Morning. Several of the panel plants we supply still have two people walking boards from the stack to the saw all day. I want to offer them a vacuum gripper on its own six-axis robot arm, bolted to the hall floor. Reckon on 25 a year. The usual board is 2,000 x 1,220 mm, from 6 mm plywood up to thick core boards of 116 kg. Mostly they travel flat, now and then they're stood upright. They come warped by up to 40 mm, and with knot holes, so one bad spot under the gripper mustn't lose the board. If the power goes, the board stays up. If the grip is poor, it shouldn't lift at all.

Stacks can stand anywhere round the arm, with their middle up to 2.2 m from its axis and their tops between 150 mm and 1.2 m off the floor. A typical move is a quarter turn, and the plants want eight boards a minute. Boards get pushed against fences, so nothing on the gripper may stick out past the board's edge. The halls are dusty; they have 400 V three-phase and air at 6 bar.

Some customers will put the gripper on an arm they already own, so the joint between the two has to be ISO 9409-1-125-6-M10. The spare suction cups in their stores have G1/2 ports, so keep to that. Remember what we are: a fabrication and machine shop. We can't cut gears or wind motors, and we have no stamping press.

**Design reasoning**

## What a board asks of the gripper

A 116 kg board weighs 1.14 kN. A stiff, warped one may hang on three cups, 380 N each, so every station is designed for 500 N downward and 200 N sideways. The other extreme is 6 mm plywood, which is light but limp. I allow 94 kg for the gripper, so the arm is rated for 210 kg at its flange.

| Choice | Taken | Alternative, and why it loses |
|---|---|---|
| Cups | 13, in rows of 5, 3 and 5 | 4 at the corners: 6 mm plywood sags about 34 mm over 1,670 mm (E = 6 GPa). Over the 462 mm between the outer rows it sags 0.2 mm |
| Vacuum | An air-jet ejector on each cup | One pump: a cup over a hole draws about 340 l/min through its 6 mm bore, and every cup weakens |
| Frame | Two 100 x 50 x 3 tubes | 8 mm plate, 33 kg: 1 kN at its end cups bends it 13 mm; the tubes bend 0.1 mm |
| A2 | Drive and gas balancer | Drive alone: an estimated 11,200 N m needed at full reach, 10,890 available |
| Wrist motors | Behind the elbow | At the wrist: each kilogram loads A2 by 24 N m and A3 by 11 N m |
| Harness at A1 | 600 mm free length on the axis | Clamped at the column's lid, 228 mm: ±811°/m, against ±360°/m allowed |

## Holding a warped board with holes in it

The cups are 160 mm across. Counting only the inner lip's 122 mm circle, 60 kPa gives 700 N a cup and 9.1 kN in all, eight times the heaviest board. Upright, with friction of 0.3, 2.7 kN remains against 1.14 kN.

Each cup hangs on an 18 mm hollow rod that slides 50 mm in two lined bushes. A spring pushes it down with 16 N at rest and 96 N at full stroke. The worst place on the rod is the keyway at the lower bush: 200 N x 152 mm on about 430 mm³ is 70 MPa, about 150 with the keyway's notch; stainless 304 yields at 205.

The ejector sits on the rod, so no seal slides. A 1.2 mm nozzle uses about 70 l/min, 900 l/min for all thirteen. A check valve shuts the cup when the jet stops. Release air enters through a 1.5 mm orifice, which limits what an open cup can draw from its neighbours to about 20 l/min.

There are two zones of six cups, plus the middle cup. Supply valves are open at rest, so a power cut leaves the suction on while the air lasts. Before each lift the supply shuts for 0.3 s; an open cup then vents its zone and the zone's switch refuses the lift.

## From thirteen cups to one flange

The outer cups stand outside the tubes on folded brackets, which twist them; a closed section suits that. The 100 mm side gives each bracket two screw rows 46 mm apart.

An 8 mm folded hood gathers the load. Half of 190 kg, 932 N, acts 122 mm from the foot screws on the 140 mm of plate left beside the openings: 76 MPa, against S355's 355. What upright boards, hard stops and fatigue add there is still to be worked out. A 12 mm doubler stiffens the plate under the flange screws. The aluminium adapter carries the ISO pattern, and a diamond pin sets the angle.

## Six axes against their loads

Links of 1,300 and 1,100 mm, with A2 350 mm out and 750 mm up, put the wrist centre 2.75 m from A1. The lips hang 630 mm below it. An upright board is the worst case for the wrist: 94 kg x 0.43 m + 116 kg x 0.66 m = 1,150 N m.

| Axis | Needs, N m | Drive gives, lasting / peak |
|---|---|---|
| A1 | Acceleration only; about 3,000 kg m² at full reach | 5,440 / 11,900 |
| A2 | 11,200 + 1,150, less 6,000 from the balancer | 10,890 / 20,400 |
| A3 | 275 kg at 1.1 m, + 1,150: about 4,100 | 6,530 / 9,300 |
| A4 | 1,150 | 1,480 / 3,200 |
| A5 | 1,150 | 1,400 / 3,000 |
| A6 | About 60, board near centre | 930 / 2,000 |

The balancer pulls up to 32 kN on a 200 mm lever when the link arm lies level; I count 6,000 N m. The reducers' own bearings carry the joints. For A1 I take a tilting moment of 24 kN m, hard stops included: 28 kN in the worst of the twelve M16 on their 290 mm circle. Beside A2 the link arm is a box of about 375 x 179 mm with 12 mm walls; 12.4 kN m gives about 10 MPa there, before openings.

## Turning all the way round

A1 turns ±185°, more than one turn, so a fixed stop would block it. The column's lug instead pushes a slider along in the base until it meets a rubber buffer. Cams and buffers end A2 and A3 a degree beyond the controller's limits.

Cables and air hose rise through the hollow A1 reducer between a clamp under the base's bridge and one on a folded mast. Twist is 185° / 0.6 m = ±308°/m. They follow the link arm, and a spiral hose and bus cable reach the hood. Each cup's hoses bow enough to follow its 50 mm stroke.

## What we make, and how

At 25 a year, foundry patterns and one simple cup mould are the only shaping tools.

| Pieces | Material | Process, and what it asks |
|---|---|---|
| Frame tubes | S235 | Sawn, mitred, drilled, welded |
| Plates, small brackets, nameplate, covers, mast | S235 | Laser, folded where needed |
| Hood, outrigger brackets, stop cover | S355 | Laser; hood and brackets folded, hood at 10 mm inside radius |
| Guide sleeves, stop collars | 11SMnPb30 | Turned |
| Rods; springs | Stainless 304 | Turned, milled and ground; coiled |
| Cup adapters, nozzles; keys | Brass C360 | Turned; sawn |
| Cup plates, spring seats, diffusers, silencers, flange adapter | 6061-T6 | Turned |
| Ejector blocks, conduit ring; distributors | 6061-T6 | Milled; sawn and drilled |
| Cups; washers, motor collar | NBR | Moulded onto their plates; laser |
| Hose combs | Acetal | Laser, drilled |
| Base, column, link arm | Ductile iron | Sand cast: 3° draft, 3 mm stock on seats |
| Forearm | A356 | Sand cast, T6; steel inserts for the reducer's screws |
| Balancer journals; stop slider | C45 | Turned; milled |

Motors, reducers, in-line wrist, balancer, valves, sensors and fittings are bought, since we can't cut gears or wind motors.

## Putting it together, and getting back in

The arm goes up from the base: lower harness clamp, reducer, column, motors, mast, link arm, forearm, balancer. In the forearm the wrist goes in before the motors, and the belts are hung while the motor windows are open. Plugged hand holes give access later.

Stems and ejectors are built at the bench. Two nuts clamp each stem to its bracket or carrier plate and set its height; the ejector then screws onto the rod. Hood and adapter bolt to the flange, then the frame to the hood. In service a cup unscrews downward and a silencer outward.

## Check against the brief

- **Board of 116 kg:** to be tested. It holds only if the gripper weighs no more than the estimated 94 kg, so add up its parts before release, then weigh the first one.
- **6 mm plywood:** met; 0.2 mm sag between cups, up to about 3 mm droop at the edges.
- **Upright boards:** met at rest; A5 has about 18% in hand, less about 3% for the hand's own weight (roughly 50 kg x 0.08 m). Hard stops to be tested.
- **40 mm warp:** met for height, with 50 mm of stroke. A board bowed by 40 mm over its length meets the end cups at about 4°, 11 mm across each, but their lips give only 8 mm before it meets the pads. An end cup left open gets the lift refused, so they need deeper lips or a swivel: to be drawn, then tested.
- **Knot holes:** met for the hold; six cups alone hold 4.2 kN. But the test before a lift refuses a board with a hole under one of the twelve zoned cups, so the arm must set down again a little to one side.
- **Power cut:** missed. The cups hold only while air flows, and a cut in the whole hall stops the compressor too; the motors' brakes hold the arm. Without air the check valves hold, for a time that depends on how porous the board is: to be tested. A battery supply must let the arm set the board down at once, while a receiver behind a check valve feeds the cups with 900 l of free air a minute. The time this takes, and so the size of battery and tank, is to be worked out. The fence's gate must stay locked till the board is down, power or not, so a spring locks it and only current from the controller's cabinet opens it; a handle inside lets anyone out.
- **Refusing a poor grip:** to be tested. One switch reads six cups, and the middle cup has none. An open cup lets in only 0.1 l in the 0.3 s; whether its zone's switch notices must be worked out from the volume of cups and hoses.
- **Eight a minute:** to be tested. Two quarter turns take about 2.9 s of the 7.5 s. Whether the other 4.6 s suffice to lower, grip, test and lift, and the motors stay cool, is to be worked out first.
- **Reach of 2.2 m:** met; 2.49 m with the stack's top at 1.2 m, 2.75 m at 150 mm.
- **Stacks all round:** met, ±185°.
- **Bolted to the floor:** eight M24 anchors; 24 kN m pulls the worst with about 13 kN. Whether each hall's slab bears that is to be worked out.
- **Inside the board's edge:** met; 1,830 x 758 mm over cups and silencers.
- **ISO flange, G1/2, 400 V, 6 bar:** met.
- **Dust:** each cup has a screen and the A2 motor's well a rubber collar; clogging to be tested.
- **25 a year in our shop:** met, with castings from a foundry and cups from a rubber moulder.

Weak spots: arm, gripper and a 9 kg board are budgeted at 1,214 kg, but the castings and their additions may bring it about 8% over; the loads on A1 to A3 must then be worked out again. The end stops miss their need: A2's stalled drive alone presses 76 kN (20,400 N m / 0.27 m) onto a 60 x 36 mm rubber buffer, 35 MPa, more than rubber lasts under, and none bears a crash at full speed. At A1 such a crash brings ½ x 3,000 kg m² x (1.48 rad/s)² = 3.3 kJ, plus about 0.4 kJ from the motor's rotor at 200 times that speed, and 0.2 kJ for each degree through which the drive still pushes with its 11,900 N m: dampers must replace the buffers of A1 to A3, and they and the parts that carry them be worked out for full speed and load, which may add weight. The harness uses 86% of its permitted twist. A2 relies on its balancer at full reach, so a switch must watch its gas pressure.

The model that follows doesn't have these dampers yet, nor the end cups' new lips or swivels, the gas switch, the battery supply and receiver for a power cut, and release waits for them all.

design.py (build123d, millimetres) builds the pieces and their assembly, and ends with product, the parts list, where each made piece names the folder of its shop programs. Its other words: bodies: what moves as one, the first standing still; joins: how the copies of a body hold; joints: a tree, each at 0 in the pose drawn; after: joints that move first; loose: taken away before the rest moves; stops: copies that meet at the end of a range; loops: pins that close a linkage; couples: gears, screws, belts and cables; followers: pushed along until they touch; springs: their two ends; cables: drawn only; order: each copy with the way it comes from, and how far; show: about six seconds of the product at work; stands: false if it is held, hung or bolted down; mounted: what a wall, door or bench holds; prop: only held or worked on; pushed: stays until it is moved on; carries: the load of its use; yearly: how many are made in a year; spec: the ratings, loads, sizes and flows of such a product; drives: what moves each axis; tools: tool points with their payload; unit: two parts of one bought reducer or screw; tolerances: datums, sizes and fits that matter, by piece. Part 1 of 5:

FILE: design.py
"""Vacuum board gripper with thirteen sprung cups, on the six-axis arm that carries it."""

import math
from collections import namedtuple
from functools import cache

from build123d import *


UP = (Align.CENTER, Align.CENTER, Align.MIN)
DOWN = (Align.CENTER, Align.CENTER, Align.MAX)
SIDES = (-1, 1)

STEEL, STRUCTURAL_STEEL, TURNED_STEEL, STAINLESS = "mild steel S235", "structural steel S355", "free-cutting steel 11SMnPb30", "stainless steel 304"
ALUMINIUM, BRASS, NBR, POM = "aluminium 6061-T6", "brass C360", "rubber NBR", "acetal (POM)"
IRON, CAST_ALUMINIUM, SHAFT_STEEL = "ductile iron", "aluminium A356", "steel C45"

# Threads: major diameter, pitch, core hole
M4 = (4, 0.7, 3.3)
M5 = (5, 0.8, 4.2)
M6 = (6, 1, 5)
M8 = (8, 1.25, 6.8)
M10 = (10, 1.5, 8.5)
M12 = (12, 1.75, 10.2)
M14 = (14, 1, 13)
M16 = (16, 2, 14)
M20 = (20, 1.5, 18.5)
M20_COARSE = (20, 2.5, 17.5)
M23 = (23, 1, 22)
M25 = (25, 1.5, 23.5)
M30 = (30, 1.5, 28.5)
M40 = (40, 1.5, 38.5)
G18 = (9.728, 0.907, 8.8)  # ISO 228 G1/8
G14 = (13.157, 1.337, 11.8)  # ISO 228 G1/4
G12 = (20.955, 1.814, 19)  # ISO 228 G1/2
M5_CLEAR, M5_SINK, M8_CLEAR, M10_CLEAR, M16_CLEAR = 5.5, 11.2, 9, 11, 17.5
DRILL_POINT, JIG_DRILL_POINT = 140, 118
LEAD_IN = 0.4
EDGE_BREAK, RIM_BREAK = 0.2, 0.5  # on cut edges that a hand meets, and round the castings' milled faces

# ---- Frame. Heights of the tool count from the cup lips.
FRAME_L, FRAME_W, FRAME_TOP = 1770, 300, 210
TUBE_W, TUBE_H, TUBE_R = 50, 100, 5
TUBE_WALL = 3
TUBE_Y = (FRAME_W - TUBE_W) / 2
ROW_X, ROW_Y, CENTRE_X = (-835, -430, 0, 430, 835), 231, 620
SHEET, SHEET_R = 4, 4
DECK_TOP, DECK_W, DECK_T = FRAME_TOP - 3, FRAME_W - 2 * TUBE_W, 5
DECK_FROM, DECK_TO, DECK_SLOT_FROM, DECK_SLOT_W, DECK_R = 378, 802, 455, 90, 8
DECK_TIE_X, DECK_TIE_PITCH, DECK_TIE_D = 412, 32, 8
DECK_HOLE_X, DECK_HOLE_Y = [515 + 45 * k for k in range(7)], 78
VALVE_PLATE_L = 744
VALVE_PLATE_WINDOWS = [(-350, -275, 140), (-242, -166, 40), (-84, 180, DECK_SLOT_W), (210, 350, 140)]  # from, to, width
CARRIER_W, CARRIER_BACK, CARRIER_FRONT = 184, 122, 48
CARRIER_SCREWS = [(side * DECK_HOLE_Y, CENTRE_X - x) for side in SIDES for x in DECK_HOLE_X[1:4:2]]
CARRIER_SLOT_X, CARRIER_SLOT_Y = 32, 35
SLOT_L, SLOT_W = 28, 10
STRAP_W, SENSOR_D, SENSOR_X = 34, 18, -DECK_HOLE_X[-1]
RIVET_NUT_M5 = (5, 7, 7.9, 9.8, 5.5)  # thread, hole, countersunk head, length once set, threaded length
RIVET_NUT_M8 = (8, 11, 14, 14, 11)
RIVET_NUT_M10 = (10, 13, 16, 16, 13)

# ---- Outrigger bracket: y out from the tube's side, z down from its top
BRACKET_W, BRACKET_OUT, BRACKET_H, BRACKET_NOSE, BRACKET_HEEL = 100, 108, 100, 18, 26
BRACKET_STEM = ROW_Y - FRAME_W / 2
BRACKET_WINDOW = [(19, 23), (82, 23), (19, 86)]
BRACKET_SLOT_X, BRACKET_SLOT_Y = 24, 42
BRACKET_RELIEF, BRACKET_SEAM = 10, 4
BRACKET_SCREWS = [(side * 20, z) for side in SIDES for z in (30, 76)]
WINDOW_R = 2

# ---- Bulkhead bracket and its two elbows
ANGLE_W, ANGLE_H, ANGLE_FOOT, ANGLE_T = 72, 32, 32, 2
ANGLE_BEHIND = 113
ANGLE_SCREWS = [(side * 24, -18) for side in SIDES]
BULKHEAD_X, BULKHEAD_Z, BULKHEAD_HOLE, BULKHEAD_TAIL = 18, 17, 14.5, 22

# ---- Hood, nameplate, conduit ring and flange adapter
HOOD_TOP, HOOD_TOP_L, HOOD_L, HOOD_T, HOOD_SLOPE = 400, 260, 744, 8, 45
HOOD_R = 10  # what the brake's die gives in this plate
HOOD_RUN = (HOOD_TOP - FRAME_TOP - HOOD_T) / math.tan(math.radians(HOOD_SLOPE))
HOOD_SCREW_X = (-357, -331, 331, 357)
HOOD_WINDOW = [(70, -108), (196, -106), (133, -28)]  # down the slope, across
HOOD_PORT_AT, HOOD_PORT_D = 130, 25
RING_Y, RING_BORE, RING_SQUARE, RING_D, RING_H, RING_SCREWS = 91, 60, 78, 92, 50, 55
RING_TAP, RING_DRILL = 11, 14
NAMEPLATE_W, NAMEPLATE_H = 180, 144
NAMEPLATE_FLANGE, NAMEPLATE_SCREWS, NAMEPLATE_HOLE, NAMEPLATE_TAP, NAMEPLATE_DRILL = 34, [(60 * k, 22) for k in (-1, 0, 1)], 4.8, 5.2, 6.4
DOUBLER_L, DOUBLER_W, DOUBLER_T, DOUBLER_R, DOUBLER_BORE = 200, 160, 12, 20, 80
FLANGE_Y = -25
FLANGE_CIRCLE, FLANGE_SCREWS, FLANGE_PILOT, FLANGE_DOWEL = 125, 6, 80, 10  # ISO 9409-1-125-6-M10
FLANGE_HOLES = [(FLANGE_CIRCLE / 2 * math.cos(a), FLANGE_CIRCLE / 2 * math.sin(a)) for a in (math.tau * (k + 0.5) / FLANGE_SCREWS for k in range(FLANGE_SCREWS))]
ADAPTER_D, ADAPTER_RIM, ADAPTER_NECK, ADAPTER_H = 180, 8, 168, 15
HOOD_PILOT, PILOT_H, PILOT_PLAY = 25, 6, 0.06
DOWEL_L, DOWEL_DOWN, DOWEL_TIGHT, DOWEL_PLAY, DOWEL_LAND = 30, 7, 0.015, 0.025, 2.5  # shank m6, head f7

# ---- Cup and its plate
CUP_D, CUP_BODY, CUP_H = 160, 133, 25
CUP_FLOOR, CUP_PAD_D, CUP_PAD_H, CUP_PADS = 14, 12, 6, [(28, 8), (45, 12)]
PLATE_D, PLATE_PORT_R = 106, 45
PLATE_RIM_D, PLATE_RIM_TOP, PLATE_UNDER, PLATE_HUB_D, PLATE_HUB = 122, 21, 17, 34, 12

# ---- Stem. A gland is the O-ring's room at the root of a stud: neck, counterbore, length
M14_GLAND, G12_GLAND = (12, 14.4, 2.5), (18, 21.3, 3.6)
NIPPLE_AF, NIPPLE_NECK_D, NIPPLE_NECK, NIPPLE_TOP = 24, 19, (31, 39), 53
NIPPLE_STUD, NIPPLE_BORE, NIPPLE_TAP, NIPPLE_DRILL = 12, 8, 18.5, 21
SCREEN_D, SCREEN_SEAT, SCREEN_T = 13, 12.9, 2
ROD_D, ROD_PLAY, ROD_BORE, ROD_FOOT_STUD, ROD_HEAD_STUD = 18, 0.05, 6, 16.5, 18.5
STROKE = 50
SLEEVE_FROM, SLEEVE_TO, SLEEVE_HOLE = 160, 230, 30.5
SLEEVE_THREAD, SLEEVE_RELIEF_D, SLEEVE_RELIEF = (193, 221), 27.5, 3
SLEEVE_HEAD_D, SLEEVE_AF = 27, 24
BUSH_D, BUSH_L = 20, 20
GUIDE_Z, GUIDE_KEY, GUIDE_KEY_FROM, GUIDE_KEY_H = 195, (25, 5), 6, 7.8
KEY_SLOT_L, KEYWAY_W, KEYWAY_FLOOR, KEYWAY_OVER = 25.3, 5.1, 5.7, 15
NUT_AF, NUT_H = 36, 7
SPRING_D, SPRING_WIRE, SPRING_COILS, SPRING_FROM = 29, 2.3, 8, 62
SPRING_FITTED = SLEEVE_FROM - SPRING_FROM
SPRING_FREE = 108
SEAT_TUBE_D, SEAT_BORE = 23, 18.5
WASHER_D, WASHER_T = 25, 2
ROD_TOP = SLEEVE_TO + WASHER_T
COLLAR_AF, COLLAR_H, SEAL_T = 22, 8.5, 1.5

# ---- Ejector: from the middle of the block's underside, exhaust toward -y
BLOCK_Z = ROD_TOP + COLLAR_H + SEAL_T
BLOCK_W, BLOCK_L, BLOCK_H, BLOCK_TAIL, BLOCK_STEP, BLOCK_R, BLOCK_BEVEL = 30, 44, 45, 42, 17, 5.5, 2
JET_Z, RELEASE_Z = 30, 20.5
BLOCK_HOLES, BLOCK_HOLE_D = [(-14, 8), (14, 8)], 4.5
BLOCK_DIMPLES, BLOCK_DIMPLE = [(3, 19), (31, 27)], 2
VACUUM_TAP, VACUUM_DRILL, CHAMBER_TAP, CHAMBER_DRILL = 10.5, 12.5, 18.5, 32
PORT_TAP, PORT_DRILL, ORIFICE, ORIFICE_Z = 7.5, 9, 1.5, 17.2  # the release pulse enters under the check valve
CHECK_D, CHECK_TIGHT, CHECK_L, CHECK_BORE, CHECK_RIM_D, CHECK_RIM, CHECK_Z = 8, 0.04, 6, 4, 9, 1, 19.5
NOZZLE_SEAT, NOZZLE_D, NOZZLE_PLAY, NOZZLE_L, NOZZLE_HEAD_D, NOZZLE_HEAD = 26, 7, 0.05, 18, 8.5, 9.5
NOZZLE_GROOVE_D, NOZZLE_GROOVE, NOZZLE_BORE, NOZZLE_DRILL, NOZZLE_THROAT = 5, (5, 7), 3, 23, 1.2
SEAL_LEAD_D, SEAL_LEAD_ANGLE = 7.8, 18  # lead-in for the nozzle's O-ring, ISO 3601-2
SEAL_LEAD_L = (SEAL_LEAD_D - NOZZLE_D) / 2 / math.tan(math.radians(SEAL_LEAD_ANGLE))
DIFFUSER_AF, DIFFUSER_HEX, DIFFUSER_RING_D, DIFFUSER_L = 27, 11, 25, 14
DIFFUSER_STUD, DIFFUSER_SPOUT_D, DIFFUSER_SPOUT, SILENCER_STUD, SILENCER_RELIEF = 16.5, 8, 27, 23, (17.5, 20, 3)
DIFFUSER_THROAT, DIFFUSER_STEPS = 2.6, [(11, 14), (8, 30), (6, 45)]  # the cone is drilled in steps
SILENCER_D, SILENCER_L, SILENCER_BASE, SILENCER_WAIST_D, SILENCER_WAIST, SILENCER_STEP, SILENCER_MOUTH = 29, 112, 14, 24, 36, 43, 16
SILENCER_TAP, SILENCER_DRILL = 26, 108
FELT_L = SILENCER_DRILL - SILENCER_STUD

# ---- Push-in fittings: tube, thread, its length, hexagon, its height, body, height of the tube's axis, reach
ELBOW_6 = (6, G18[0], 6, 13, 5, 12.8, 14, 21)
ELBOW_8 = (8, G14[0], 7, 17, 16, 15, 26, 23.5)  # its long hexagon stands clear of the valve plate
ELBOW_BULKHEAD = (6, M14[0], 14, 17, 4, 12.8, 14, 21)
FITTING_H = 19

# ---- Distributors, valves and electrics
MANIFOLD_L, MANIFOLD_W, MANIFOLD_H, MANIFOLD_X = 50, 25, 94, -225
MANIFOLD_PORTS, MANIFOLD_SCREW_X = [22 + 21 * k for k in range(4)], 19  # below its top
MANIFOLD_INLET_TAP, MANIFOLD_GALLERY, MANIFOLD_TAP, MANIFOLD_DRILL, MANIFOLD_PORT_DRILL = 10, 88, 10, 13, 23
VALVE_PITCH, VALVES = 26, 6
COMB_X, COMB_W, COMB_H, COMB_T, COMB_HOLE, COMB_SCREW_Y, COMB_TAP, COMB_DRILL = 361, 150, 98, 12, 6.5, 52, 14, 17
TERMINAL_X, TERMINAL_L, TERMINAL_BASE, TERMINAL_H, TERMINAL_END = -120, 60, 37, 82, 20
TERMINAL_PORT_Y, TERMINAL_PORT_Z = (VALVES * VALVE_PITCH + TERMINAL_END) / 2, 56
TERMINAL_SCREWS = [(a * 18, b * 82) for a in SIDES for b in SIDES]
BOX_X, BOX_L, BOX_W, BOX_H, BOX_EAR, BOX_SCREW_X = -192, 120, 34, 35, 6, 67
BOX_SOCKETS, PLUG_H, PLUG_REACH = [18 * k - 45 for k in range(6)], 19, 28
BOARD_L, BOARD_W, BOARD_T, BOARD_AT = 2000, 1220, 6, (-3, -32)

# ---- The arm. In its plane x runs from the wrist back to the base, and -y is the side of the elbow motor
SHOULDER_OUT, SHOULDER_Z = 350, 750
LINK_L, FOREARM_L, ELBOW_OFFSET, HAND_L = 1300, 1100, 50, 215
ARM_HEADING, LINK_LEAN, FOREARM_RISE = 45, 21, 12
JOINT_Y, MOTOR_Y = 135, -95  # the link arm's face, and the flanges of the A2 and A3 motors
DRAFT, STOCK, WALL, POCKET_R, RUN_PLAY = 3, 3, 12, 12, 0.05
LEAN = math.tan(math.radians(DRAFT))

# ---- Motors and reducers
Plug = namedtuple("Plug", "thread d length socket_h socket_l")
MOTOR_PLUG, SHOULDER_PLUG = Plug(M23, 28, 60, 32, 26), Plug(M40, 46, 90, 50, 40)  # round power connectors of sizes 1 and 1.5
Motor = namedtuple("Motor", "side length socket plug shaft reach pilot circle hole window")  # the window is the hole through its seat
MAIN_MOTOR = Motor(190, 190, 125, MOTOR_PLUG, 35, 58, 180, 215, 14.5, 124)  # flange IEC 60072 FF215
SHOULDER_MOTOR = MAIN_MOTOR._replace(length=250, socket=-40, plug=SHOULDER_PLUG)  # half as much stack again, for A2
WRIST_MOTOR = Motor(144, 250, 200, MOTOR_PLUG, 25, 36, 130, 165, 12, 110)  # flange IEC 60072 FF165
BELT_TAKE_UP = WRIST_MOTOR.hole - M10[0]  # the A4 and A5 motors slide in their seats, to tension the belts
WRIST_MOTOR_PITCH, A3_MOTOR_TURN, A3_MOTOR_POCKET, MOTOR_WELL_R, COLLAR_Y = 156, 8, (214, 214), 127, -184
MOTOR_FLANGE, MOTOR_WALL, A1_MOTOR_AT, A1_MOTOR_POCKET, COLLAR_T = 14, 20, (135, -60), (200, 214), 6
A1_MOTOR_PAD, A1_POCKET_BACK, A1_REAR_SCREWS = (206, 196), 10, 7  # the pocket's middle lies behind the motor's; the reducer's two rear screws stand so many degrees off the middle plane
BEARINGS = {25: (47, 12), 35: (62, 14), 50: (80, 16)}  # 6005, 6007 and 6010
PULLEY_BEARING, OUTER_NEEDLES, INNER_NEEDLES = (50, 72, 12), (35, 42, 20), (22, 28, 16)  # 61910, HK3520 and HK2216
MOTOR_CAP, MOTOR_PLUG_IN, LEAD_HOLE = 35, 10, 30  # the M23 plug passes the hole of its split grommet
Gear = namedtuple("Gear", "d bore spigot case_circle output_circle screws")
A1_GEAR, A2_GEAR, A3_GEAR = MAIN_GEARS = Gear(500, 90, 110, 450, 290, 12), Gear(440, 35.1, 80, 396, 228, 16), Gear(300, 35.1, 80, 268, 176, 16)
GEAR_T, GEAR_GAP, GEAR_PILOT, GEAR_WALL, GEAR_SINK, CASE_SCREWS, SPIGOT_H = 70, 2, 8, 28, 17, 16, 5
GEAR_DOWEL, GEAR_DOWEL_IN, GEAR_DOWEL_INSET, HUB_WASHER, SPOT_FACE_D, INSERT_L = (12, 40), 18, 28, (17, 30, 3), 32, 27
INPUT_NECK_D, INPUT_NECK, SHAFT_END_PLAY = 26, 54, 2
INPUT_L, INPUT_HUB_D, INPUT_RACE_D, INPUT_RACE, KEY_W, KEY_OVER = 196, 48, 44, (16, 26), {25: 8, 35: 10}, 3
A4_GEAR, A5_GEAR = (238, 86, 51), (190, 62, 39)  # diameter, thickness, bore
A4_RIM, A4_BODY_D = 26, 200

# ---- Base and column
BASE_FOOT, FOOT_R, FOOT_T, BELL_R, BASE_H, ANCHOR_R, ANCHOR_PAIR, ANCHOR_D = 830, 150, 32, 345, 330, 450, 120, 26
SOCKET_BOX, SOCKET_BOX_X, SOCKET_Z = (250, 320, 200), 470, 125
MAIN_SOCKET, MAIN_SOCKET_FIXING, MAIN_SOCKET_HOLE = (144, 57, 56), (132, 45), 40  # size 24 B
AIR_INLET_AT, BUS_SOCKET_AT, DATA_SOCKET_AT, BASE_EARTH_AT, LINK_EARTH_X = (-25, 100), (55, -100), (55, 100), (70, 0), 70
TURNTABLE_R, TURNTABLE_H, SKIRT_D, FLOOR_BOSS_D = 330, 130, 590, 360
COLUMN_WALL, RIB_T = 20, 16  # floor and lid
COLUMN_RIBS = [((-200, -157), (200, -157)), ((-320, 111), (-42, 111)), ((-42, -155), (-42, -62)), ((-42, 62), (-42, 111)), ((95, 120), (250, 300))]  # from floor to lid
FEED_PAD, FEED_POST_D, FEED_POST_AT = (40, 32), 28, (70, -157)  # the way from the stop lug's riser to the floor's hub and the lid
ANCHOR_LUG = [(0, -120, 318, 61), (354, 150, 305, 54)]  # y, from x, to x, half height
COLUMN_NECK = [(400, -280, -10, -180, 125), (550, -440, -70, -150, 110), (SHOULDER_Z, -520, -130, -110, 80)]  # height, front, back, near side, far side
SHOULDER_R, SHOULDER_DOME = 254, [(248, -60, 150), (205, -150, 100), (152, -192)]
SHOULDER_STEPS, SHOULDER_STEP_R = [(122, 135, 18), (60, 122, 42)], 249  # in the rim: from and to in degrees, y

# ---- Link arm and balancer
LINK_ROWS = [(60, 320, -170, 205), (350, 330, -132, 224), (650, 315, -128, 182), (950, 298, -135, 152), (1260, 280, -146, 144)]  # x, far side, back, front
Hub = namedtuple("Hub", "x r face opening gear")
LINK_HUBS = Hub(0, 224, 344, 134, A2_GEAR), Hub(LINK_L, 170, 304, 108, A3_GEAR)
LINK_PARTING, HUB_FLOOR, COVER_RIM, COVER_SCREWS = 225, 25, 18, 6
LINK_PAD, LINK_PAD_D, LINK_PAD_H = (1015, 138, 76), 60, 40
BALANCER_Y, BALANCER_PIN, BALANCER_ANCHOR, BALANCER_EYE_D, BALANCER_EYE_W = 420, (-104, -182), (250, 396), 100, 36
PIVOT_BORE, PIVOT_D, PIVOT_W, PIVOT_OUTER_W, PIVOT_BALL = 50, 75, 35, 28, 66  # spherical plain bearing ISO 12240-1 GE 50
JOURNAL_D, JOURNAL_TIGHT, JOURNAL_SEAT, JOURNAL_STEP, JOURNAL_BORE, JOURNAL_WASHER = 60, 0.06, 60, 8, 21, (21, 60, 4)
BOSS_R, BOSS_ROOT, BOSS_Y = 48, 292, BALANCER_Y - PIVOT_W / 2 - JOURNAL_STEP

# ---- End stops and mastering. Angles about A2 and A3 run from +x toward +z
A1_RANGE, A2_RANGE, A3_RANGE, OVERRUN = (-185, 185), (-50, 95), (-120, 150), 1  # the controller's limits, and how far beyond them a cam meets its buffer
BUFFER, BUFFER_STUD, STOP_R = (60, 36, 26), 12, 270
A2_POST, A2_POST_W, A2_POST_Y, A2_BUFFER_Y = -20, 90, 182, 159
A2_SEAT_W, A2_LEDGE_Y, BUFFER_PLATE, BUFFER_POCKET_AF = 64, 140.7, 4, 13.3  # the post's milled flanks, whose ledges keep the buffers square
A2_CAM = [(150, 0), (290, 0), (280, 34), (130, 100)]  # out from A2, and behind its face
A3_STOPS, A3_BUFFER_Y, A3_CAM_Y = (148, -142), 112, (106, 165)
TOWER, TOWER_X, SLIDER_X, SLIDER_TOP = (260, 420, 274), 410, 345, 316  # on the base, for the trailing stop of A1
SLIDER, SLIDER_FINGER, SLIDER_R, SLIDER_PLAY, SLIDER_TRAVEL, SLIDER_BUFFER_D = (40, 80, 30), (24, 40), 4, 0.5, 82, 50
STOP_COVER, STOP_COVER_SCREWS = (90, 370, 8), [(a * 33, b * y) for a in SIDES for b in SIDES for y in (45, 115)]
A1_LUG, A1_LUG_W = [(-300, 290), (-372, 290), (-372, 345), (-322, 425), (-300, 425)], 40
CARTRIDGE_STUD, MASTER_PIN, MASTER_DEPTH, A1_MASTER_Z, A2_MASTER_Y = 36, 8, 3, 311, 147

# ---- Forearm
WRIST_SEAM, FOREARM_SEAM, FOREARM_END, ELBOW_R = 396, 498, 1332, 168
FOREARM_TUBE = [(FOREARM_SEAM - 10, 118), (750, 128), (980, 134), (1180, 124), (FOREARM_END + 10, 84)]  # x, radius
FOREARM_FIN = [(690, 24, 60, 20, 100, -104), (880, 52, 100, 42, 170, -156), (1060, 66, 112, 53, 210, -200),
               (FOREARM_END + 12, 76, 78, 74, 244, -266)]  # x, half widths at the crest, the waist and the keel, top, keel
FOREARM_PADS = [(885, -116, -92, 19), (1047, -114, -104, 22), (1138, -116, -96, 15), (872, 108, -84, 16)]  # x, z, face, half length
FIN_HOLE, A3_MOTOR_PAD = (982, -63, 156), 236
PLUG_X, PLUG_Y, PLUG_D, PLUG_HOLE, CLAMP_PAD = 752, -121, 78, 70, (1262, 238)
CREST_LUGS = [([(878, 140), (862, 220), (914, 222), (908, 140)], -46), ([(955, 160), (988, 233), (1014, 234), (1070, 190)], 110)]  # outline, and the y that it reaches
STOP_LUGS = [[(226, 0), (310, 0), (256, 118), (196, 86)], [(228, 0), (310, 0), (298, -62), (228, -56)]]  # out from A3, and across
GAUGE_LUG, GAUGE_LUG_W, A3_MASTER, A3_MASTER_TURN = [(932, -140), (950, -196), (982, -226), (1042, -243), (1046, -140)], 40, (1005, -212), -25
MOTOR_END_WALL, WEB_X, WEB_H, SHAFT_WAY_D = 18, (1242, 1255), 104, 78  # the web carries the wrist shafts at their pulleys
HAND_HOLES = [(1277, 73, side * 172) for side in SIDES]  # beside the motor pulleys

# ---- Wrist
CHEEK_IN, CHEEK_OUT, CHEEK_R = -102, -160, 98
DRUM_FROM, DRUM_TO = 118, 180
CROSS_SHAFT_X, WRIST_PILOT, WRIST_SCREW_L = 220, 190, 120
A4_SHAFT, A5_SHAFT, A6_SHAFT = (PULLEY_BEARING[0], OUTER_NEEDLES[1]), (OUTER_NEEDLES[0], INNER_NEEDLES[1]), (INNER_NEEDLES[0], 0)  # diameter and bore, one inside the other
A5_CROSS, A6_CROSS, GUARD_D, GUARD_WALL, A6_HUB_D, A6_HUB_FLOOR = (38, 25), (24, 0), 60, 2, 40, 3
OUTER_NEEDLES_X, INNER_NEEDLES_X, THRUST_RING = (400, 1263), (256, 764, 1272), 3
A5_BEVEL, A6_BEVEL = (32, 45), (15, 25)  # inner and outer radius of the mitre gears
A6_SCREW_R, A6_SCREWS = 90, 24
A6_RACE_R, A6_RACE, A6_SEAL_R, A6_SCREW_L = 82, (130, 160), 76, 10
A6_GAUGE = (94, -145)
PULLEY_R, PULLEY_FLANGE_R, PULLEY_FLANGE, BELT_T = 31, 35, 1, 3  # 25 teeth of 8 mm pitch
MOTOR_TRACKS, MOTOR_TRACK_W, MOTOR_BELT_W = (1284, 1312), 27, 25  # the x at which each track ends
WRIST_TRACKS, WRIST_TRACK_W, WRIST_BELT_W, BELT_ROOM = (119.5, 135), 13, 12, (105, 136.5)  # out from the middle plane
TENSIONER_X, TENSIONER_D, TENSIONER_PIN = 150, 26, 10

# ---- The harness's way
JUNCTION, JUNCTION_POCKET, COLUMN_BOX_AT, FOREARM_BOX_AT = (130, 80, 60), (172, 96), (180, 110), (630, 127, 62)
GLAND_X, GLAND_AF, END_GLAND_AF, GLAND_H = 34, 54, 30, 16  # on a junction box
BRIDGE_TOP, BASE_RUN_Z, LINK_ENTRY = 252, 100, (240, 250, -142)
TWIST_L, TWIST_LAY, LID_HOLE, LID_BORE = 600, 90, 68, 60  # the free length on the axis of A1, the degrees that the slack lines wind, and their way through the column's lid
CLAMP_D, CLAMP_H, CLAMP_BORE, CLAMP_EARS, CLAMP_SCREWS, CLAMP_PLAY = 68, 30, 56, (20, 108, 8), [(0, side * 46) for side in SIDES], 0.3
MAST_W, MAST_T, MAST_R, MAST_NOSE, MAST_Y, MAST_TOE, MAST_FOOT_X, MAST_KNEE, MAST_PLAY = 90, 8, 10, 58, 70, 140, 34, 50, 0.4  # it leans round the stop post
MAST_SCREWS = [(MAST_FOOT_X + side * 28, 116) for side in SIDES]
MAIN_LEAD_D, WRIST_LEAD_D, HARNESS_HOLE, GUIDE_BORE, GROMMET_H = 17, 13, 60, 52, 16
HARNESS, DATA_CABLE, AIR_HOSE, BUS_CABLE, EARTH_WIRE = BUNDLE = (28, (-9, 0)), (14, (16, 0)), (12, (9, -14.5)), (7, (0, 20)), (6, (11, 13))  # diameter, and place in the bundle
FEED_BORES = [(AIR_HOSE[0], (0, TERMINAL_PORT_Y - RING_Y)), (BUS_CABLE[0], (0, -16))]  # in the conduit ring
COIL_AT, COIL_R, COIL_PITCH, COIL_TURNS = (358, 178, 30), 40, 22, 6  # the tool's twin spiral, which pulls out to follow the wrist
LEAD_PITCH, LEAD_WINDOW, LEAD_GROMMET_Y = 15, (1125, -156), 76  # where the wrist motors' leads leave the forearm
LEAD_CLAMP_AT, LEAD_CLIP_AT, SADDLE_W, SADDLE_WALL = (1314, 84, -92), (100, -215), 16, 3


# ---- Shared sketches and cutters

def outline(points, plane=Plane.XY, radius=0):
    """A closed outline; a third number on a corner is its own radius."""
    with BuildSketch(plane) as sketch:
        with BuildLine():
            Polyline([p[:2] for p in points], close=True)
        make_face()
        for p in points:
            if r := p[2] if len(p) > 2 else radius:
                fillet(sketch.vertices().sort_by_distance((p[0], p[1], 0))[0], r)
    return sketch.sketch


def half_section(points):
    """Radius and height round the half section of a turned piece."""
    return outline(points, Plane.XZ)


def disc(d, bore=0, plane=Plane.XY):
    with BuildSketch(plane) as sketch:
        Circle(d / 2)
        if bore:
            Circle(bore / 2, mode=Mode.SUBTRACT)
    return sketch.sketch


def hexagon(across, z=0):
    with BuildSketch(Plane.XY.offset(z)) as sketch:
        RegularPolygon(across / 2, 6, major_radius=False)
    return sketch.sketch


def level(z):
    return Plane.XY.offset(z)


def side_plane(y, x=0, z=0):
    """A sketch plane of x and z at this y; it extrudes toward -y."""
    return Plane((x, y, z), x_dir=(1, 0, 0), z_dir=(0, -1, 0))


def drill_tip(d, point=DRILL_POINT):
    return d / 2 / math.tan(math.radians(point / 2))


def drilling(d, depth, flat=False, thread=None, tapped=0, gland=None, point=DRILL_POINT):
    """A hole down from z = 0, with the drill's point, a thread and an O-ring's counterbore."""
    with BuildPart() as hole:
        revolve(half_section([(0, 0), (d / 2, 0), (d / 2, -depth), (0, -depth - (0 if flat else drill_tip(d, point)))]), Axis.Z)
        if thread:
            Cylinder(thread[0] / 2, tapped, align=DOWN)
        if gland:
            Cylinder(gland[1] / 2, gland[2], align=DOWN)
            Cone(gland[1] / 2, gland[1] / 2 + LEAD_IN, LEAD_IN, align=DOWN)
    return hole.part


def tapping(thread, tapped, depth, flat=False, gland=None):
    return drilling(thread[2], depth, flat, thread, tapped, gland)


def stud(thread, gland, length, z, way):
    """Outline of a threaded stud from its shoulder at z to its tip; way is 1 up or -1 down."""
    r, pitch, neck = thread[0] / 2, thread[1], gland[0] / 2
    return [(neck, z), (neck, z + way * gland[2]), (r, z + way * gland[2]), (r, z + way * (length - 0.8 * pitch)), (r - 0.8 * pitch, z + way * length)]


def hex_corner(across):
    """Radius over a hexagon's corners, and the height of the 30 degree chamfer that takes them off."""
    r = across / math.sqrt(3)
    return r, (r - across / 2 + LEAD_IN) * math.tan(math.radians(30))


def cut_edges(part, least_hole=M16[0]):
    """The square edges round a plate and its windows; the mouths of screw holes are left out."""
    faces = {}
    for face in part.faces():
        for edge in face.edges():
            faces.setdefault(edge, []).append(face)
    square = [edge for edge, pair in faces.items() if len(pair) == 2 and pair[0].normal_at(edge @ 0.5).get_angle(pair[1].normal_at(edge @ 0.5)) > 80]
    return [edge for edge in square if not (edge.is_closed and edge.radius < least_hole / 2)]


def rim_edges(part, seat):
    """The edges round a milled face."""
    return part.faces().filter_by(GeomType.PLANE).filter_by(lambda face: face.is_coplanar(seat)).sort_by(SortBy.AREA)[-1].outer_wire().edges()


# ---- Frame

SIDE_HOLES = [(x + dx, TUBE_H / 2 - down) for x in ROW_X for dx, down in BRACKET_SCREWS]
TOP_HOLES = [(x + dx, TUBE_Y - ROW_Y + ANGLE_BEHIND + dy) for x in ROW_X for dx, dy in ANGLE_SCREWS] + [(BOX_X + side * BOX_SCREW_X, 0) for side in SIDES]
COMB_SCREWS = [(a * COMB_X, b * COMB_SCREW_Y) for a in SIDES for b in SIDES]
MANIFOLD_Y = [side * k * VALVE_PITCH for k in (1.5, 2.5) for side in SIDES]  # supply and release of the inner zone, then of the outer


def mitred_tube(length):
    """Hollow section EN 10219 100 x 50 x 3 along x, its long side toward -y."""
    with BuildPart() as tube:
        with BuildSketch(Plane.YZ):
            RectangleRounded(TUBE_W, TUBE_H, TUBE_R)
        extrude(amount=length / 2, both=True)
        for side in SIDES:
            mitre = Plane((side * (length - TUBE_W) / 2, 0, 0), z_dir=(-side, -1, 0))
            split(bisect_by=mitre)
            fillet(tube.faces().filter_by(mitre).edges(), EDGE_BREAK)
        with BuildSketch(Plane.YZ):
            RectangleRounded(TUBE_W - 2 * TUBE_WALL, TUBE_H - 2 * TUBE_WALL, TUBE_R - TUBE_WALL)
        extrude(amount=length / 2, both=True, mode=Mode.SUBTRACT)
    return tube.part


def make_long_tube():
    with BuildPart() as tube:
        add(mitred_tube(FRAME_L))
        with Locations(side_plane(-TUBE_W / 2)), Locations(*SIDE_HOLES):
            CounterSinkHole(RIVET_NUT_M8[1] / 2, RIVET_NUT_M8[2] / 2, 2 * TUBE_WALL, 90)
        with Locations(*[(x, 0, TUBE_H / 2) for x in HOOD_SCREW_X]):
            CounterSinkHole(RIVET_NUT_M10[1] / 2, RIVET_NUT_M10[2] / 2, 2 * TUBE_WALL, 90)
        with Locations(level(TUBE_H / 2)), Locations(*TOP_HOLES):
            CounterSinkHole(RIVET_NUT_M5[1] / 2, RIVET_NUT_M5[2] / 2, 2 * TUBE_WALL, 90)
    return tube.part


def make_end_tube():
    return mitred_tube(FRAME_W)


def deck_blank():
    half, slot = DECK_W / 2, DECK_SLOT_W / 2
    edge = [(DECK_FROM, half), (DECK_TO, half), (DECK_TO, slot, DECK_R), (DECK_SLOT_FROM, slot, DECK_R)]
    with BuildSketch() as blank:
        add(outline(edge + [(x, -y, *r) for x, y, *r in reversed(edge)]))
        with Locations((DECK_TIE_X, 0)), GridLocations(0, DECK_TIE_PITCH, 1, 5):
            Circle(DECK_TIE_D / 2, mode=Mode.SUBTRACT)
    return blank.sketch


DECK_TAPS = [(x, side * DECK_HOLE_Y) for x in DECK_HOLE_X for side in SIDES]


def make_deck_plate():
    with BuildPart() as plate:
        extrude(deck_blank(), DECK_T, dir=(0, 0, 1))
        chamfer(cut_edges(plate, M5_CLEAR), EDGE_BREAK)
        with Locations(*DECK_TAPS):
            Hole(M5[0] / 2)
    return plate.part


def valve_plate_blank():
    with BuildSketch() as blank:
        Rectangle(VALVE_PLATE_L, DECK_W)
        for start, end, width in VALVE_PLATE_WINDOWS:
            with Locations(((start + end) / 2, 0)):
                RectangleRounded(end - start, width, SHEET_R, mode=Mode.SUBTRACT)
        with Locations(*[(MANIFOLD_X, y) for y in MANIFOLD_Y]):
            Circle(11, mode=Mode.SUBTRACT)  # clears the inlet elbow
            with GridLocations(2 * MANIFOLD_SCREW_X, 0, 2, 1):
                Circle(M5_CLEAR / 2, mode=Mode.SUBTRACT)
        with Locations((TERMINAL_X, 0)), Locations(*TERMINAL_SCREWS):
            Circle(M5_CLEAR / 2, mode=Mode.SUBTRACT)
    return blank.sketch


VALVE_PLATE_TAPS = [(y, x) for x, y in CARRIER_SCREWS]


def make_valve_plate():
    with BuildPart() as plate:
        extrude(valve_plate_blank(), DECK_T)
        chamfer(cut_edges(plate), EDGE_BREAK)
        with Locations(*VALVE_PLATE_TAPS):
            Hole(M5[0] / 2)
        with Locations(level(DECK_T)), Locations(*COMB_SCREWS):
            CounterSinkHole(M5_CLEAR / 2, M5_SINK / 2, counter_sink_angle=90)
    return plate.part


def carrier_blank():
    with BuildSketch() as blank:
        with Locations((0, (CARRIER_BACK - CARRIER_FRONT) / 2)):
            RectangleRounded(CARRIER_W, CARRIER_BACK + CARRIER_FRONT, DECK_R)
        Circle(SLEEVE_HOLE / 2, mode=Mode.SUBTRACT)
        with Locations(*[(side * CARRIER_SLOT_X, CARRIER_SLOT_Y) for side in SIDES]):
            RectangleRounded(SLOT_W, SLOT_L, WINDOW_R, mode=Mode.SUBTRACT)
        with Locations(*CARRIER_SCREWS):
            Circle(M5_CLEAR / 2, mode=Mode.SUBTRACT)
    return blank.sketch


CARRIER_TAPS = [(x, ANGLE_BEHIND + y) for x, y in ANGLE_SCREWS]


def make_carrier_plate():
    with BuildPart() as plate:
        extrude(carrier_blank(), DECK_T)
        with Locations(*CARRIER_TAPS):
            Hole(M5[0] / 2)
    return plate.part


def strap_blank():
    with BuildSketch() as blank:
        RectangleRounded(STRAP_W, CARRIER_W, DECK_R)
        Circle(SENSOR_D / 2 + 0.25, mode=Mode.SUBTRACT)
        with GridLocations(0, 2 * DECK_HOLE_Y, 1, 2):
            Circle(M5_CLEAR / 2, mode=Mode.SUBTRACT)
    return blank.sketch


def make_sensor_strap():
    with BuildPart() as strap:
        extrude(strap_blank(), SHEET)
    return strap.part


def make_outrigger_bracket():
    """One blank: the top, two cheeks folded down, and a back flange folded in from each cheek."""
    half, bend = BRACKET_W / 2, SHEET + SHEET_R
    with BuildPart() as bracket:
        extrude(outline([(0, 0), (half, 0, bend), (half, -BRACKET_H), (half - SHEET, -BRACKET_H), (half - SHEET, -SHEET, SHEET_R), (0, -SHEET)], side_plane(-BRACKET_RELIEF)),
                BRACKET_OUT - BRACKET_RELIEF, dir=(0, -1, 0))
        Box(half - BRACKET_RELIEF, BRACKET_RELIEF, SHEET, align=(Align.MIN, Align.MAX, Align.MAX))
        extrude(outline([(BRACKET_SEAM / 2, 0), (half, 0, bend), (half, -BRACKET_RELIEF), (half - SHEET, -BRACKET_RELIEF), (half - SHEET, -SHEET, SHEET_R), (BRACKET_SEAM / 2, -SHEET)], level(-BRACKET_H)),
                BRACKET_H - BRACKET_RELIEF, dir=(0, 0, 1))
        slant = [(BRACKET_OUT, BRACKET_NOSE), (BRACKET_OUT, BRACKET_H), (BRACKET_HEEL, BRACKET_H)]
        for corners, radius in ((slant, 0), (BRACKET_WINDOW, WINDOW_R)):
            extrude(outline([(-out, -down) for out, down in corners], Plane.YZ, radius), half, dir=(1, 0, 0), mode=Mode.SUBTRACT)
        with BuildSketch(), Locations((BRACKET_SLOT_X, -BRACKET_SLOT_Y)):
            RectangleRounded(SLOT_W, SLOT_L, WINDOW_R)
        extrude(amount=-SHEET, mode=Mode.SUBTRACT)
        mirror(about=Plane.YZ)
        with Locations((0, -BRACKET_STEM)):
            Hole(SLEEVE_HOLE / 2)
        with Locations(*[side_plane(0, x, -down) for x, down in BRACKET_SCREWS]):
            Hole(M8_CLEAR / 2, 2 * SHEET)
    return bracket.part


def make_bulkhead_bracket():
    with BuildPart() as angle:
        extrude(outline([(-ANGLE_FOOT, 0), (ANGLE_T, 0, 2 * ANGLE_T), (ANGLE_T, ANGLE_H), (0, ANGLE_H), (0, ANGLE_T, ANGLE_T), (-ANGLE_FOOT, ANGLE_T)], Plane.YZ), ANGLE_W / 2, both=True)
        fillet(angle.edges().filter_by(Axis.Y).group_by(Axis.Z)[-1] + angle.edges().filter_by(Axis.Z).group_by(Axis.Y)[0], WINDOW_R)
        with Locations(*[side_plane(0, side * BULKHEAD_X, BULKHEAD_Z) for side in SIDES]):
            Hole(BULKHEAD_HOLE / 2)
        with Locations(*ANGLE_SCREWS):
            Hole(M5_CLEAR / 2)
    return angle.part


# ---- Hood

SLOPE = Pos(HOOD_TOP_L / 2, 0, 0) * Rot(0, HOOD_SLOPE, 0)  # x runs down the slope from the top's edge


def slope_openings():
    with BuildSketch() as openings:
        add(outline(HOOD_WINDOW, radius=HOOD_T / 2))
        with Locations((HOOD_PORT_AT, 0)):
            Circle(HOOD_PORT_D / 2)
        with Locations((HOOD_PORT_AT, RING_Y)):
            Circle(RING_BORE / 2)
    return openings.sketch


RING_HOLES = [(a * RING_SCREWS / 2, b * RING_SCREWS / 2) for a in SIDES for b in SIDES]
RING_SEAT = SLOPE * Pos(HOOD_PORT_AT, RING_Y)


def make_hood():
    """Its top face is z = 0."""
    top, drop, inset = HOOD_TOP_L / 2, HOOD_TOP - FRAME_TOP, HOOD_T * math.tan(math.radians(HOOD_SLOPE / 2))
    edge = [(top, 0, HOOD_R + HOOD_T), (top + HOOD_RUN, HOOD_T - drop, HOOD_R), (HOOD_L / 2, HOOD_T - drop), (HOOD_L / 2, -drop),
            (top + HOOD_RUN - inset, -drop, HOOD_R + HOOD_T), (top - inset, -HOOD_T, HOOD_R)]
    with BuildPart() as hood:
        extrude(outline(edge + [(-x, *rest) for x, *rest in reversed(edge)], Plane.XZ), FRAME_W / 2, both=True)
        for turn in (0, 180):
            extrude(Rot(0, 0, turn) * SLOPE * slope_openings(), HOOD_T + 1, both=True, mode=Mode.SUBTRACT)
            with Locations(Rot(0, 0, turn) * RING_SEAT), Locations(*RING_HOLES):
                Hole(M5_CLEAR / 2, HOOD_T + 1)
        chamfer(cut_edges(hood), EDGE_BREAK)
        with Locations(*[(x, side * TUBE_Y, -drop) for x in HOOD_SCREW_X for side in SIDES], *[(x, FLANGE_Y + y, 0) for x, y in FLANGE_HOLES]):
            Hole(M10_CLEAR / 2, HOOD_T + 1)
        with Locations((0, FLANGE_Y)):
            Hole(HOOD_PILOT / 2, HOOD_T + 1)
        with Locations((FLANGE_CIRCLE / 2, FLANGE_Y)):
            Hole(FLANGE_DOWEL / 2, HOOD_T + 1)
        for x, y in NAMEPLATE_SCREWS:
            add(Plane((x, y - FRAME_W / 2, -HOOD_T), z_dir=(0, 0, -1)) * tapping(M4, NAMEPLATE_TAP, NAMEPLATE_DRILL), mode=Mode.SUBTRACT)
    return hood.part


def doubler_blank():
    with BuildSketch() as blank:
        RectangleRounded(DOUBLER_L, DOUBLER_W, DOUBLER_R)
        Circle(DOUBLER_BORE / 2, mode=Mode.SUBTRACT)
        with Locations(*FLANGE_HOLES):
            Circle(DOUBLER_T / 2, mode=Mode.SUBTRACT)  # coarse clearance for M10
    return blank.sketch


def make_doubler():
    with BuildPart() as doubler:
        extrude(doubler_blank(), DOUBLER_T)
    return doubler.part


def make_nameplate():
    """Its face is y = 0, the top of its flange z = 0."""
    with BuildPart() as plate:
        extrude(outline([(0, -NAMEPLATE_H), (SHEET, -NAMEPLATE_H), (SHEET, -SHEET, SHEET_R), (NAMEPLATE_FLANGE, -SHEET), (NAMEPLATE_FLANGE, 0), (0, 0, SHEET + SHEET_R)], Plane.YZ), NAMEPLATE_W / 2, both=True)
        fillet(plate.edges().filter_by(Axis.Y).group_by(Axis.Z)[0] + plate.edges().filter_by(Axis.Z).group_by(Axis.Y)[-1], SHEET_R)
        with Locations(*NAMEPLATE_SCREWS):
            Hole(NAMEPLATE_HOLE / 2)
    return plate.part


def ring_outline():
    with BuildSketch() as sketch:
        Circle(RING_D / 2)
        Rectangle(RING_SQUARE, RING_SQUARE, mode=Mode.INTERSECT)
    return sketch.sketch


def make_conduit_ring():
    hole = tapping(M5, RING_TAP, RING_DRILL)
    with BuildPart() as ring:
        extrude(ring_outline(), RING_H)
        Hole(RING_BORE / 2)
        chamfer(ring.edges().filter_by(GeomType.CIRCLE).filter_by(lambda e: e.radius < RING_SQUARE / 2), 1)
        with Locations(Pos(0, 0, RING_H), Rot(180, 0, 0)), Locations(*RING_HOLES):
            add(hole, mode=Mode.SUBTRACT)
    return ring.part


def pilot(d, z, way):
    r = (d - PILOT_PLAY) / 2
    return [(r, z), (r, z + way * (PILOT_H - 1)), (r - 1, z + way * PILOT_H)]


ADAPTER_UNDER = [(ADAPTER_D / 2, 1), (ADAPTER_D / 2 - 1, 0), *pilot(HOOD_PILOT, 0, -1)]
ADAPTER_OVER = [(ADAPTER_D / 2, ADAPTER_RIM - 1), (ADAPTER_D / 2 - 1, ADAPTER_RIM), (ADAPTER_NECK / 2 + 2, ADAPTER_RIM), (ADAPTER_NECK / 2, ADAPTER_RIM + 2),
                (ADAPTER_NECK / 2, ADAPTER_H - 1), (ADAPTER_NECK / 2 - 1, ADAPTER_H), *pilot(FLANGE_PILOT, ADAPTER_H, 1)]


def make_flange_adapter():
    """The upper face mates with ISO 9409-1-125-6-M10."""
    with BuildPart() as adapter:
        revolve(half_section([(0, -PILOT_H), *reversed(ADAPTER_UNDER), *ADAPTER_OVER, (0, ADAPTER_H + PILOT_H)]), Axis.Z)
        with Locations(*FLANGE_HOLES):
            Hole(M10_CLEAR / 2)
        with Locations((FLANGE_CIRCLE / 2, 0)):
            Hole(FLANGE_DOWEL / 2)
    return adapter.part


# ---- Cup and stem, each at its height over the lips

PLATE_UNDERSIDE = [(PLATE_RIM_D / 2, PLATE_UNDER), (PLATE_HUB_D / 2, PLATE_UNDER), (PLATE_HUB_D / 2, PLATE_HUB)]
PLATE_TOPSIDE = [(PLATE_RIM_D / 2, PLATE_RIM_TOP), (PLATE_D / 2, PLATE_RIM_TOP), (PLATE_D / 2, CUP_H)]

CUP_SKIN = [(CUP_BODY / 2, CUP_H, 1.5), (CUP_BODY / 2 + 1, 15, 12), (CUP_D / 2, 1), (CUP_D / 2, 0)]
CUP_LIPS = [(CUP_D / 2 - 2, 0), (65, 11, 1), (63, 11, 0.5), (62.5, 4), (61, 4), (57, CUP_FLOOR, 2)]  # outer and inner lip


def make_cup():
    with BuildPart() as cup:
        revolve(half_section([*PLATE_TOPSIDE, *CUP_SKIN, *CUP_LIPS, (PLATE_HUB_D / 2, CUP_FLOOR), *PLATE_UNDERSIDE[1::-1]]), Axis.Z)
        for radius, count in CUP_PADS:  # friction pads, on which the board comes to lie
            with Locations(level(CUP_FLOOR)), PolarLocations(radius, count, 180 / count):
                Cone(CUP_PAD_D / 2 - 0.5, CUP_PAD_D / 2, CUP_PAD_H, align=DOWN)
        with Locations((0, -PLATE_PORT_R)):
            Hole(3.5)  # under the gauge port
    return cup.part


def make_cup_plate():
    port = tapping(G12, CUP_H, CUP_H, gland=G12_GLAND)
    with BuildPart() as plate:
        revolve(half_section([(0, PLATE_HUB), *reversed(PLATE_UNDERSIDE), *PLATE_TOPSIDE, (0, CUP_H)]), Axis.Z)
        with Locations(level(CUP_H)):
            add(port, mode=Mode.SUBTRACT)
        with Locations((0, -PLATE_PORT_R)):
            Hole(M5[0] / 2)
    return plate.part


NIPPLE_R, NIPPLE_BEVEL = hex_corner(NIPPLE_AF)
NIPPLE_FOOT = [(NIPPLE_R, CUP_H + NIPPLE_BEVEL), (NIPPLE_AF / 2 - LEAD_IN, CUP_H), *stud(G12, G12_GLAND, NIPPLE_STUD, CUP_H, -1)]
NIPPLE_HEAD = [(NIPPLE_R, NIPPLE_TOP - NIPPLE_BEVEL), (NIPPLE_AF / 2 - LEAD_IN, NIPPLE_TOP)]


def make_cup_adapter():
    tip, port = CUP_H - NIPPLE_STUD, tapping(M14, NIPPLE_TAP, NIPPLE_DRILL, gland=M14_GLAND)
    with BuildPart() as adapter:
        revolve(half_section([(0, tip), *reversed(NIPPLE_FOOT), (NIPPLE_R + 1, NIPPLE_NECK[0]), *NIPPLE_HEAD, (0, NIPPLE_TOP)]), Axis.Z)
        extrude(hexagon(NIPPLE_AF), NIPPLE_TOP, mode=Mode.INTERSECT)
        extrude(disc(2 * NIPPLE_AF, NIPPLE_NECK_D, level(NIPPLE_NECK[0])), NIPPLE_NECK[1] - NIPPLE_NECK[0], mode=Mode.SUBTRACT)
        with Locations(level(NIPPLE_TOP)):
            add(port, mode=Mode.SUBTRACT)
            Hole(NIPPLE_BORE / 2)
        with Locations(Pos(0, 0, tip) * Rot(180, 0, 0)):
            Hole(SCREEN_SEAT / 2, SCREEN_T)
            Cone(SCREEN_SEAT / 2, SCREEN_SEAT / 2 + LEAD_IN, LEAD_IN, align=DOWN, mode=Mode.SUBTRACT)
    return adapter.part


ROD_R = (ROD_D - ROD_PLAY) / 2
ROD_FOOT = [(ROD_R, NIPPLE_TOP + LEAD_IN), (ROD_R - LEAD_IN, NIPPLE_TOP), *stud(M14, M14_GLAND, ROD_FOOT_STUD, NIPPLE_TOP, -1)]
ROD_HEAD = [(ROD_R, ROD_TOP - LEAD_IN), (ROD_R - LEAD_IN, ROD_TOP), *stud(M14, M14_GLAND, ROD_HEAD_STUD, ROD_TOP, 1)]
KEYWAY = (GUIDE_Z - STROKE - KEYWAY_OVER, GUIDE_Z + KEYWAY_OVER)


def make_hollow_rod():
    with BuildPart() as rod:
        revolve(half_section([(ROD_BORE / 2, ROD_FOOT[-1][1]), *reversed(ROD_FOOT), *ROD_HEAD, (ROD_BORE / 2, ROD_HEAD[-1][1])]), Axis.Z)
        with BuildSketch(side_plane(KEYWAY_FLOOR, 0, sum(KEYWAY) / 2)):
            SlotOverall(KEYWAY[1] - KEYWAY[0], KEYWAY_W, rotation=90)
        extrude(amount=-ROD_R, mode=Mode.SUBTRACT)
    return rod.part


SEAT_TOP = SLEEVE_FROM - STROKE
SEAT_OUTSIDE = [(SPRING_D / 2, NIPPLE_TOP), (SPRING_D / 2, SPRING_FROM), (SEAT_TUBE_D / 2, SPRING_FROM), (SEAT_TUBE_D / 2, SEAT_TOP - LEAD_IN), (SEAT_TUBE_D / 2 - LEAD_IN, SEAT_TOP)]


def make_spring_seat():
    """Its tube guides the spring, and meets the sleeve at the end of the stroke."""
    with BuildPart() as seat:
        revolve(half_section([(SEAT_BORE / 2, NIPPLE_TOP), *SEAT_OUTSIDE, (SEAT_BORE / 2, SEAT_TOP)]), Axis.Z)
    return seat.part


def make_spring():
    with BuildPart() as spring:
        extrude(disc(SPRING_D, SPRING_D - 2 * SPRING_WIRE), SPRING_FITTED)
    return spring.part


SLEEVE_R = M30[0] / 2
SLEEVE_HEAD = [(SLEEVE_R, SLEEVE_THREAD[1] - M30[1]), (SLEEVE_HEAD_D / 2, SLEEVE_THREAD[1]), (SLEEVE_HEAD_D / 2, SLEEVE_TO - 1), (SLEEVE_HEAD_D / 2 - 1, SLEEVE_TO)]
SLEEVE_FOOT = [(SLEEVE_R, SLEEVE_FROM + LEAD_IN), (SLEEVE_R - LEAD_IN, SLEEVE_FROM)]


def make_guide_sleeve():
    with BuildPart() as sleeve:
        revolve(half_section([(BUSH_D / 2, SLEEVE_FROM), *reversed(SLEEVE_FOOT), *SLEEVE_HEAD, (BUSH_D / 2, SLEEVE_TO)]), Axis.Z)  # bore H7 for the bushes
        chamfer(sleeve.edges().filter_by(GeomType.CIRCLE).group_by(SortBy.RADIUS)[0], LEAD_IN)
        extrude(disc(NUT_AF, SLEEVE_RELIEF_D, level(SLEEVE_THREAD[0])), -SLEEVE_RELIEF, mode=Mode.SUBTRACT)
        with BuildSketch(level(SLEEVE_THREAD[1])):
            Circle(NUT_AF / 2)
            add(hexagon(SLEEVE_AF), mode=Mode.SUBTRACT)
        extrude(amount=SLEEVE_TO - SLEEVE_THREAD[1], mode=Mode.SUBTRACT)
        with BuildSketch(side_plane(0, 0, GUIDE_Z)):
            SlotOverall(KEY_SLOT_L, KEYWAY_W, rotation=90)
        extrude(amount=-NUT_AF, mode=Mode.SUBTRACT)
    return sleeve.part


def make_guide_key():
    """It keeps the stem from turning, and the lower sleeve nut shuts it in its slot."""
    with BuildPart() as key:
        with BuildSketch():
            SlotOverall(*GUIDE_KEY)
        extrude(amount=GUIDE_KEY_H)
    return key.part


def make_damping_washer():
    with BuildPart() as washer:
        extrude(disc(WASHER_D, ROD_D), WASHER_T)
    return washer.part


def hex_blank(across, height):
    """A hexagon on z = 0 with its corners turned off."""
    r, bevel = hex_corner(across)
    with BuildPart() as blank:
        revolve(half_section([(0, 0), (across / 2 - LEAD_IN, 0), (r, bevel), (r + 0.2, height / 2), (r, height - bevel), (across / 2 - LEAD_IN, height), (0, height)]), Axis.Z)
        extrude(hexagon(across), height, mode=Mode.INTERSECT)
    return blank.part


def make_stop_collar():
    """The ejector block jams it on the rod's stud, and the two share the load."""
    port = tapping(M14, COLLAR_H, COLLAR_H, gland=M14_GLAND)
    with BuildPart() as collar:
        add(hex_blank(COLLAR_AF, COLLAR_H))
        with Locations(Rot(180, 0, 0)):
            add(port, mode=Mode.SUBTRACT)
    return collar.part


# ---- Ejector

def block_outline(plane=Plane.YZ):
    front, b = BLOCK_L / 2, BLOCK_BEVEL
    return outline([(b - front, 0), (front, 0), (front, BLOCK_STEP, BLOCK_R), (BLOCK_TAIL, BLOCK_STEP), (BLOCK_TAIL, BLOCK_H - b), (BLOCK_TAIL - b, BLOCK_H),
                    (b - front, BLOCK_H), (-front, BLOCK_H - b), (-front, b)], plane)


def make_ejector_block():
    under, front = Plane((0, 0, 0), z_dir=(0, 0, -1)), Plane((0, -BLOCK_L / 2, JET_Z), z_dir=(0, -1, 0))
    back, flank = Plane((0, BLOCK_TAIL, JET_Z), z_dir=(0, 1, 0)), Plane((-BLOCK_W / 2, 0, RELEASE_Z), z_dir=(-1, 0, 0))
    with BuildPart() as block:
        extrude(block_outline(), BLOCK_W / 2, both=True)
        add(front * tapping(M14, CHAMBER_TAP, CHAMBER_DRILL, gland=M14_GLAND), mode=Mode.SUBTRACT)  # suction chamber
        add(under * tapping(M14, VACUUM_TAP, VACUUM_DRILL), mode=Mode.SUBTRACT)  # takes the rod
        add(under * drilling(CHECK_RIM_D + 0.2, CHECK_Z, flat=True), mode=Mode.SUBTRACT)  # shoulder and seat of the check valve
        add(under * drilling(CHECK_D, JET_Z - 2), mode=Mode.SUBTRACT)
        add(back * tapping(G18, PORT_TAP, BLOCK_TAIL - NOZZLE_SEAT, flat=True), mode=Mode.SUBTRACT)  # supply, and the nozzle's seat
        add(back * drilling(NOZZLE_D, BLOCK_TAIL), mode=Mode.SUBTRACT)
        with Locations(back.offset(NOZZLE_SEAT - BLOCK_TAIL)):
            Cone(NOZZLE_D / 2, SEAL_LEAD_D / 2, SEAL_LEAD_L, align=DOWN, mode=Mode.SUBTRACT)
        add(flank * tapping(G18, PORT_TAP, PORT_DRILL, flat=True), mode=Mode.SUBTRACT)  # release pulse
        add(Pos(0, 0, ORIFICE_Z - RELEASE_Z) * (flank * drilling(ORIFICE, BLOCK_W / 2)), mode=Mode.SUBTRACT)
        for y, z in BLOCK_DIMPLES:
            add(Plane((BLOCK_W / 2, y, z), z_dir=(1, 0, 0)) * drilling(BLOCK_HOLE_D, BLOCK_DIMPLE), mode=Mode.SUBTRACT)
        with Locations(Plane.YZ), Locations(*BLOCK_HOLES):
            Hole(BLOCK_HOLE_D / 2)
    return block.part


NOZZLE_R = (NOZZLE_D - NOZZLE_PLAY) / 2
NOZZLE_OUTSIDE = [(NOZZLE_HEAD_D / 2, -NOZZLE_HEAD), (NOZZLE_HEAD_D / 2, 0), (NOZZLE_R, 0), (NOZZLE_R, NOZZLE_L - 4), (NOZZLE_THROAT, NOZZLE_L)]


def make_nozzle():
    """Its shoulder is z = 0, and it blows toward +z."""
    bore = drilling(NOZZLE_BORE, NOZZLE_DRILL)
    with BuildPart() as nozzle:
        revolve(half_section([(NOZZLE_THROAT / 2, -NOZZLE_HEAD), *NOZZLE_OUTSIDE, (NOZZLE_THROAT / 2, NOZZLE_L)]), Axis.Z)
        extrude(disc(NOZZLE_HEAD_D, NOZZLE_GROOVE_D, level(NOZZLE_GROOVE[0])), NOZZLE_GROOVE[1] - NOZZLE_GROOVE[0], mode=Mode.SUBTRACT)
        with Locations(Pos(0, 0, -NOZZLE_HEAD) * Rot(180, 0, 0)):
            add(bore, mode=Mode.SUBTRACT)
    return nozzle.part


DIFFUSER_R, DIFFUSER_BEVEL = hex_corner(DIFFUSER_AF)
DIFFUSER_INLET = [(DIFFUSER_R, DIFFUSER_BEVEL), (DIFFUSER_AF / 2 - LEAD_IN, 0), *stud(M14, M14_GLAND, DIFFUSER_STUD, 0, -1),
                  (DIFFUSER_SPOUT_D / 2, -DIFFUSER_STUD), (DIFFUSER_SPOUT_D / 2, 2 - DIFFUSER_SPOUT), (DIFFUSER_THROAT, -DIFFUSER_SPOUT)]
DIFFUSER_OUTLET = [(DIFFUSER_R, DIFFUSER_HEX - DIFFUSER_BEVEL), (DIFFUSER_AF / 2 - LEAD_IN, DIFFUSER_HEX), (DIFFUSER_RING_D / 2, DIFFUSER_HEX), (DIFFUSER_RING_D / 2, DIFFUSER_L),
                   *stud(M20, SILENCER_RELIEF, SILENCER_STUD, DIFFUSER_L, 1)]
